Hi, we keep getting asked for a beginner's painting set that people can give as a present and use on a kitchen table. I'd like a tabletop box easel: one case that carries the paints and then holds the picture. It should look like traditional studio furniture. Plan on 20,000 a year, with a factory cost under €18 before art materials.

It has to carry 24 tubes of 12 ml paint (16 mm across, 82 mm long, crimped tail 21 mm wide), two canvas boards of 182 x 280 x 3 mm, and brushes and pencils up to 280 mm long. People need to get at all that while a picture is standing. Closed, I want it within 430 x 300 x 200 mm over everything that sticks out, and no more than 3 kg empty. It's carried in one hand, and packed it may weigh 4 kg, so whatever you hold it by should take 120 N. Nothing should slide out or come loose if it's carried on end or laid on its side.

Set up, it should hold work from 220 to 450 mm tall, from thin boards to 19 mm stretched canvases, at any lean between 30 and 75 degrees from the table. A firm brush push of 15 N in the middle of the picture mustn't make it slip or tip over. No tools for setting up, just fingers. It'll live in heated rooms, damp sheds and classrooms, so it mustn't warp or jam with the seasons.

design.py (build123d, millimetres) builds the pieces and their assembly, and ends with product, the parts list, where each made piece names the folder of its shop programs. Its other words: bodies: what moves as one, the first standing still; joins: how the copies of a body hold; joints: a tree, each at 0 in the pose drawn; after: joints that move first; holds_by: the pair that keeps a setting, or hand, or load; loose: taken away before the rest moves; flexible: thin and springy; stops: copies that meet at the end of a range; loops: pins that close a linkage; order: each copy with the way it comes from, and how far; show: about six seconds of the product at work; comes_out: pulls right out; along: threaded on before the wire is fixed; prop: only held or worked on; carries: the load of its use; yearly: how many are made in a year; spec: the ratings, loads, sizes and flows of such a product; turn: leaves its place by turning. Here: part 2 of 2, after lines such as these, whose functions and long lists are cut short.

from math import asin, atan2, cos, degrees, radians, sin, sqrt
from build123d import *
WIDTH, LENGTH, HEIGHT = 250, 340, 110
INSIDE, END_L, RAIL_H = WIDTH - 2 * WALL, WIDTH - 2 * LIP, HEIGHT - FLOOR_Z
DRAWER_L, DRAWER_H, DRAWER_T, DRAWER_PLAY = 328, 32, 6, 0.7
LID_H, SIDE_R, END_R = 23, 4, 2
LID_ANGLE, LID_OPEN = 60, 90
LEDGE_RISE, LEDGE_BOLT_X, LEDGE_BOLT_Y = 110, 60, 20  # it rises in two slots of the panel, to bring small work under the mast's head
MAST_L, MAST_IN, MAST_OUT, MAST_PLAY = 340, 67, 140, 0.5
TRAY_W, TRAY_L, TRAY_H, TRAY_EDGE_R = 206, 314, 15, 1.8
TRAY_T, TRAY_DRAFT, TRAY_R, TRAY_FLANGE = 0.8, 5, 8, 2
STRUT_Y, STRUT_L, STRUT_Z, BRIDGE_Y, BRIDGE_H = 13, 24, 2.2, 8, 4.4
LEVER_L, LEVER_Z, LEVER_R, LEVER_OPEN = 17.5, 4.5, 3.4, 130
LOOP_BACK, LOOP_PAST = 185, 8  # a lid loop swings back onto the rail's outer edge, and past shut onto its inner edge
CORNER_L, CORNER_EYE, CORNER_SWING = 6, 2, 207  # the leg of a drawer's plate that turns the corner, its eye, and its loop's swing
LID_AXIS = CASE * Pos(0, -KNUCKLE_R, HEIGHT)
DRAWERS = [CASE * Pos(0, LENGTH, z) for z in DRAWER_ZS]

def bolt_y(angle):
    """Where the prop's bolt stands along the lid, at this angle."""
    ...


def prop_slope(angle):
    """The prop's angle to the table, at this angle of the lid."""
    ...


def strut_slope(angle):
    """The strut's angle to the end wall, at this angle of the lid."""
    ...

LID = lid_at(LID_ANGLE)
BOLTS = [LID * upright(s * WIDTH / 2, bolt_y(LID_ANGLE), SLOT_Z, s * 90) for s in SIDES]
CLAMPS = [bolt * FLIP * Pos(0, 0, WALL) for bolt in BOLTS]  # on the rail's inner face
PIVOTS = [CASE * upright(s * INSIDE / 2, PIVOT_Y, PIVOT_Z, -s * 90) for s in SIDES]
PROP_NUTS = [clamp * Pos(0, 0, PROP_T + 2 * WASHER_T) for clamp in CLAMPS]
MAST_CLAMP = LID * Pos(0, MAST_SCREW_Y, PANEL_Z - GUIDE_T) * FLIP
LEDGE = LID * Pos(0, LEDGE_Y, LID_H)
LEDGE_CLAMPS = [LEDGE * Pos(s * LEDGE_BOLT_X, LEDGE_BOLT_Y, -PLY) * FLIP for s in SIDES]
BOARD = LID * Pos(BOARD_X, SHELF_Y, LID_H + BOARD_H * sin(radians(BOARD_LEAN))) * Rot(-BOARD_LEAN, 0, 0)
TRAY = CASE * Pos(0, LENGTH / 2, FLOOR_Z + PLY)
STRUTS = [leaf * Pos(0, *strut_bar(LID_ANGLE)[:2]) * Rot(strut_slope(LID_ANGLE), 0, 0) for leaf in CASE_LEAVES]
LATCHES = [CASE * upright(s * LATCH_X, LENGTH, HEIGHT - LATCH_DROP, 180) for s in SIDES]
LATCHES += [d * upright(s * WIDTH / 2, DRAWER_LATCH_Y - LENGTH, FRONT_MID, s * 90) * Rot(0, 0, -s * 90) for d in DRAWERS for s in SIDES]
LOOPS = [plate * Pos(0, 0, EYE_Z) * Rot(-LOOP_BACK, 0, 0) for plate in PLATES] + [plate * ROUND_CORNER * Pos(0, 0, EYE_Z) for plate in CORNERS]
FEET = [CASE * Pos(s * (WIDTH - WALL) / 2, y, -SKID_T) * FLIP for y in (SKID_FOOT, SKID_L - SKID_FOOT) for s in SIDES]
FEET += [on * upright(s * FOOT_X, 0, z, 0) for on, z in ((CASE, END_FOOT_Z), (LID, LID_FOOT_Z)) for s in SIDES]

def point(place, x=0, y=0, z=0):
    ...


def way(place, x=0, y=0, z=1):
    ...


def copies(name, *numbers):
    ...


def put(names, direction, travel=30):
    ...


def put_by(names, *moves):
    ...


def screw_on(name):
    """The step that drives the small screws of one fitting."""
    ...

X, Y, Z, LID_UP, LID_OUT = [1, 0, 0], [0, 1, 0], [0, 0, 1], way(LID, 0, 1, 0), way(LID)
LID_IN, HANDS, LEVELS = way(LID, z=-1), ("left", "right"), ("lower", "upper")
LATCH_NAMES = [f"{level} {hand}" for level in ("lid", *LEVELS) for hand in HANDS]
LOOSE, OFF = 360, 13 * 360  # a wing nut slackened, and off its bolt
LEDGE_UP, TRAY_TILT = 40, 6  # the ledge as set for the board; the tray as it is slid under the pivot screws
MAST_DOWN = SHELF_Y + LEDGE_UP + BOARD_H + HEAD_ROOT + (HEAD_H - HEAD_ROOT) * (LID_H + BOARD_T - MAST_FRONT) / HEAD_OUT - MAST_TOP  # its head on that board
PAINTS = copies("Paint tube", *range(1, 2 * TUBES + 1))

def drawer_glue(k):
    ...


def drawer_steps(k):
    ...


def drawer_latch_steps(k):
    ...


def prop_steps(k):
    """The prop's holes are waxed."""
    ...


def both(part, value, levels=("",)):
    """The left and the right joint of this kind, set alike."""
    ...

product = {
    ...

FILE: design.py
    "joins": [
        *[[wall, piece, "glue"] for wall in ("Left wall-1", "Right wall-1") for piece in ("End wall-1", "Handle rail-1", "Bottom-1", "Upper floor-1")],
        ["End wall-1", "Bottom-1", "glue"], ["End wall-1", "Upper floor-1", "glue"], ["Handle rail-1", "Upper floor-1", "glue"],
        ["Left wall-1", "Runner-1", "glue"], ["Right wall-1", "Runner-2", "glue"],
        ["Left wall-1", "Skid-1", "glue"], ["Right wall-1", "Skid-2", "glue"], ["End wall-1", "Skid-1", "glue"], ["End wall-1", "Skid-2", "glue"],
        *drawer_glue(1), *drawer_glue(2),
        *[[rail, piece, "glue"] for rail in copies("Lid side rail", 1, 2) for piece in ("Lid hinge rail-1", "Lid top rail-1", "Lid panel-1")],
        *[["Lid panel-1", piece, "glue"] for piece in ("Lid hinge rail-1", "Lid top rail-1", "Mast guide-1")], ["Lid top rail-1", "Mast guide-1", "glue"],
        ["Mast-1", "Mast head-1", "glue"], *[[bolt, "Ledge-1", "press"] for bolt in copies("Ledge bolt", 1, 2)],
        ["Paint tray-1", "Upper floor-1", "glue"], *[[tube, "Paint tray-1", "clamp"] for tube in PAINTS],  # an elastic glue, under the well and the flange
    ],

    "joints": [
        {"name": "lid", "type": "hinge", "on": "case", "moves": "lid", "at": point(LID_AXIS), "axis": X, "range": [-LID_ANGLE, LID_OPEN - LID_ANGLE],
         "after": both("nut", LOOSE), "holds_by": ["Prop bolt-1", "Lid side rail-1"]},  # both props' clamps hold it open, and its two latches hold it shut
        *[joint for k, hand in enumerate(HANDS) for joint in (
            {"name": f"{hand} prop", "type": "hinge", "on": "case", "moves": f"{hand} prop", "at": point(PIVOTS[k]), "axis": X,
             "range": [prop_slope(angle) - prop_slope(LID_ANGLE) for angle in (0, LID_OPEN)]},
            {"name": f"{hand} bolt", "type": "slide", "on": "lid", "moves": f"{hand} bolt", "at": point(BOLTS[k]), "axis": LID_UP,
             "range": [bolt_y(angle) - bolt_y(LID_ANGLE) for angle in (LID_OPEN, 0)], "holds_by": [f"Prop bolt-{k + 1}", f"Lid side rail-{k + 1}"]},
            {"name": f"{hand} nut", "type": "screw", "on": f"{hand} bolt", "moves": f"{hand} nut", "at": point(PROP_NUTS[k]), "axis": way(PROP_NUTS[k]), "pitch": 0.7,
             "range": [0, OFF], "comes_out": True},
            {"name": f"{hand} strut", "type": "hinge", "on": "lid", "moves": f"{hand} strut", "at": point(STRUTS[k]), "axis": X,
             "range": [strut_slope(angle) - strut_slope(LID_ANGLE) + LID_ANGLE - angle for angle in (LID_OPEN, 0)]})],
        {"name": "mast", "type": "slide", "on": "lid", "moves": "mast", "at": point(MAST_CLAMP), "axis": LID_UP, "range": [-MAST_IN, MAST_OUT],
         "after": {"mast screw": LOOSE}, "holds_by": ["Mast-1", "Mast guide-1"]},
        {"name": "mast screw", "type": "screw", "on": "mast", "moves": "mast screw", "at": point(MAST_CLAMP), "axis": LID_IN, "pitch": 0.7, "range": [0, OFF], "comes_out": True},
        {"name": "ledge", "type": "slide", "on": "lid", "moves": "ledge", "at": point(LEDGE), "axis": LID_UP, "range": [0, LEDGE_RISE],
         "after": both("nut", LOOSE, ["ledge"]) | both("loop", -LOOP_BACK / 2, ["lid"]) | {"mast screw": LOOSE, "mast": MAST_OUT}, "holds_by": ["Ledge-1", "Lid panel-1"]},
        *[{"name": f"ledge {hand} nut", "type": "screw", "on": "ledge", "moves": f"ledge {hand} nut", "at": point(clamp), "axis": LID_IN, "pitch": 0.7,
           "range": [0, OFF], "comes_out": True} for hand, clamp in zip(HANDS, LEDGE_CLAMPS)],
        {"name": "board", "type": "slide", "on": "ledge", "moves": "board", "at": point(BOARD), "axis": [0, -0.2, 1], "range": [0, 60], "loose": True},
        *[{"name": f"{level} drawer", "type": "slide", "on": "case", "moves": f"{level} drawer", "at": point(drawer), "axis": Y, "range": [0, DRAWER_L],
           "comes_out": True, "after": both("lever", LEVER_OPEN, [level]) | both("loop", 90, [level])} for level, drawer in zip(LEVELS, DRAWERS)],
        *[{"name": f"{name} lever", "type": "hinge", "on": "case", "moves": f"{name} lever", "at": point(latch, z=LEVER_Z), "axis": way(latch, -1, 0, 0),
           "range": [0, LEVER_OPEN], "holds_by": "hand" if k < 3 else [f"Latch lever-{k}", f"Latch loop-{k}"]}
          for k, (name, latch) in enumerate(zip(LATCH_NAMES, LATCHES), 1)],  # under their loops the lid's levers too stay shut past centre
        *[{"name": f"{name} loop", "type": "hinge", "on": "lid", "moves": f"{name} loop", "at": point(loop), "axis": way(loop, -1, 0, 0),
           "range": [-LOOP_BACK - LOOP_PAST, 0], "holds_by": "hand"} for name, loop in zip(LATCH_NAMES[:2], LOOPS)],
        *[{"name": f"{name} loop", "type": "hinge", "on": f"{name.split()[0]} drawer", "moves": f"{name} loop", "at": point(loop), "axis": way(loop, -1, 0, 0),
           "range": [0, CORNER_SWING], "after": {f"{name} lever": LEVER_OPEN}, "holds_by": "hand"} for name, loop in zip(LATCH_NAMES[2:], LOOPS[2:])],
    ],
    "loops": [
        *[{"between": [f"{hand} prop", f"{hand} bolt"], "at": point(clamp), "axis": X} for hand, clamp in zip(HANDS, CLAMPS)],
        *[{"between": ["case", f"{hand} strut"], "type": "slot", "at": point(strut, y=-STRUT_L), "axis": X, "along": Z} for hand, strut in zip(HANDS, STRUTS)],
    ],
    "stops": [
        {"joint": "lid", "at": -LID_ANGLE, "between": ["Lid top rail-1", "Handle rail-1"]},
        {"joint": "lid", "at": LID_OPEN - LID_ANGLE, "between": ["Prop bolt-1", "Lid side rail-1"]},
        *[{"joint": "mast", "at": end, "between": ["Mast screw-1", "Mast guide-1"]} for end in (-MAST_IN, MAST_OUT)],
        *[{"joint": "ledge", "at": end, "between": ["Ledge bolt-1", "Lid panel-1"]} for end in (0, LEDGE_RISE)],
        *[{"joint": f"{level} drawer", "at": 0, "between": [f"Drawer front-{k}", "Left wall-1"]} for k, level in enumerate(LEVELS, 1)],
    ],
    "order": [
        {"put": ["Left wall-1"]},
        *[put(piece, X) for piece in ("End wall-1", "Runner-1", "Bottom-1", "Upper floor-1", "Handle rail-1")],
        {"group": "right side", "steps": [{"put": ["Right wall-1"]}, put("Runner-2", [-1, 0, 0])]}, put("@right side", X),
        put(copies("Skid", 1, 2), [0, 0, -1]),  # then the case is sanded and lacquered outside
        *[put(f"Threaded insert-{k}", way(pivot)) for k, pivot in enumerate(PIVOTS, 1)],
        *[step for k in range(1, 7) for step in (put(f"Foot-{k}", way(FEET[k - 1])), screw_on(f"Foot-{k}"))],
        put(["Handle-1", *copies("Handle cap", 1, 2)], Y), put(copies("Handle screw", 1, 2, 3, 4), Y),
        *[step for k in (1, 2) for step in (put([f"Latch base-{k}", f"Latch lever-{k}"], Y), screw_on(f"Latch base-{k}"))],
        *drawer_steps(1), *drawer_steps(2),
        *[step for k in range(3, 7) for step in drawer_latch_steps(k)],
        {"group": "lid", "steps": [
            {"put": ["Lid side rail-1"]}, put(["Lid hinge rail-1", "Lid top rail-1"], X), put("Lid side rail-2", X),
            put("Lid panel-1", LID_OUT), put("Mast guide-1", LID_IN),  # then the lid is sanded and lacquered outside
            {"group": "mast", "steps": [{"put": ["Mast-1"]}, put("Mast head-1", LID_OUT), put("Head screw-1", LID_IN),  # then it is lacquered
                                        put("Threaded insert-3", LID_OUT)]},
            put("@mast", LID_UP, MAST_L), put("Washer-5", LID_IN), put("Mast screw-1", LID_IN),
            {"group": "ledge", "steps": [{"put": ["Ledge-1"]}, put(copies("Dome nail", 1, 2), LID_OUT), put(copies("Ledge bolt", 1, 2), LID_OUT)]},
            put("@ledge", LID_OUT), put(copies("Washer", 8, 9), LID_IN), put(copies("Wing nut", 3, 4), LID_IN),
            *[step for k in (1, 2) for step in (put([f"Loop plate-{k}", f"Latch loop-{k}"], LID_UP), screw_on(f"Loop plate-{k}"))],
            *[step for k in (7, 8) for step in (put(f"Foot-{k}", way(FEET[k - 1])), screw_on(f"Foot-{k}"))]]},
        put("@lid", Z),
        *[step for k in (1, 2) for step in (put([f"Hinge {part}-{k}" for part in ("case leaf", "lid leaf", "strut")], [0, -1, 0]),
                                            screw_on(f"Hinge case leaf-{k}"), screw_on(f"Hinge lid leaf-{k}"))],
        *prop_steps(1), *prop_steps(2),
        put("Paint tray-1", way(Rot(TRAY_TILT, 0, 0), *Y), LENGTH) | {"turn": {"at": point(TRAY, y=-TRAY_L / 2 - TRAY_FLANGE), "axis": X, "angle": TRAY_TILT}},
        put_by(PAINTS, [0, 0, RAIL_H - 2], [0, LENGTH, 0]),
        put("Canvas board-1", [0, -0.2, 1]),
    ],
    "show": [
        {"move": {"mast screw": LOOSE} | both("nut", LOOSE, ["", "ledge"]) | both("lever", LEVER_OPEN, ["lid"]), "seconds": 0.3},
        {"move": {"mast": -MAST_IN, "lid": -LID_ANGLE}, "seconds": 0.9},
        {"move": both("loop", -LOOP_BACK, ["lid"]), "seconds": 0.3},
        {"move": both("lever", 0, ["lid"]), "seconds": 0.3},
        {"move": both("lever", LEVER_OPEN, ["lid", *LEVELS]), "seconds": 0.3},
        {"move": both("loop", -LOOP_BACK / 2, ["lid"]) | both("loop", 90, LEVELS), "seconds": 0.3},
        {"move": {"lid": 10, "mast": MAST_OUT}, "seconds": 1.1},
        {"move": {"ledge": LEDGE_UP} | both("nut", 0), "seconds": 0.5},
        {"move": {"mast": MAST_DOWN} | both("nut", 0, ["ledge"]), "seconds": 0.8},
        {"move": {"mast screw": 0}, "seconds": 0.3},
        {"move": {"lower drawer": 200, "upper drawer": 110}, "seconds": 1},
    ],
    "carries": [{"on": ["Ledge-1"], "newtons": 20}],
    "spec": {"loads": [{"on": "Lid panel-1", "newtons": 15, "way": LID_IN, "at": point(LID, 0, LENGTH / 2, LID_H)}, {"on": "Handle-1", "newtons": 120, "way": Y}]},
}
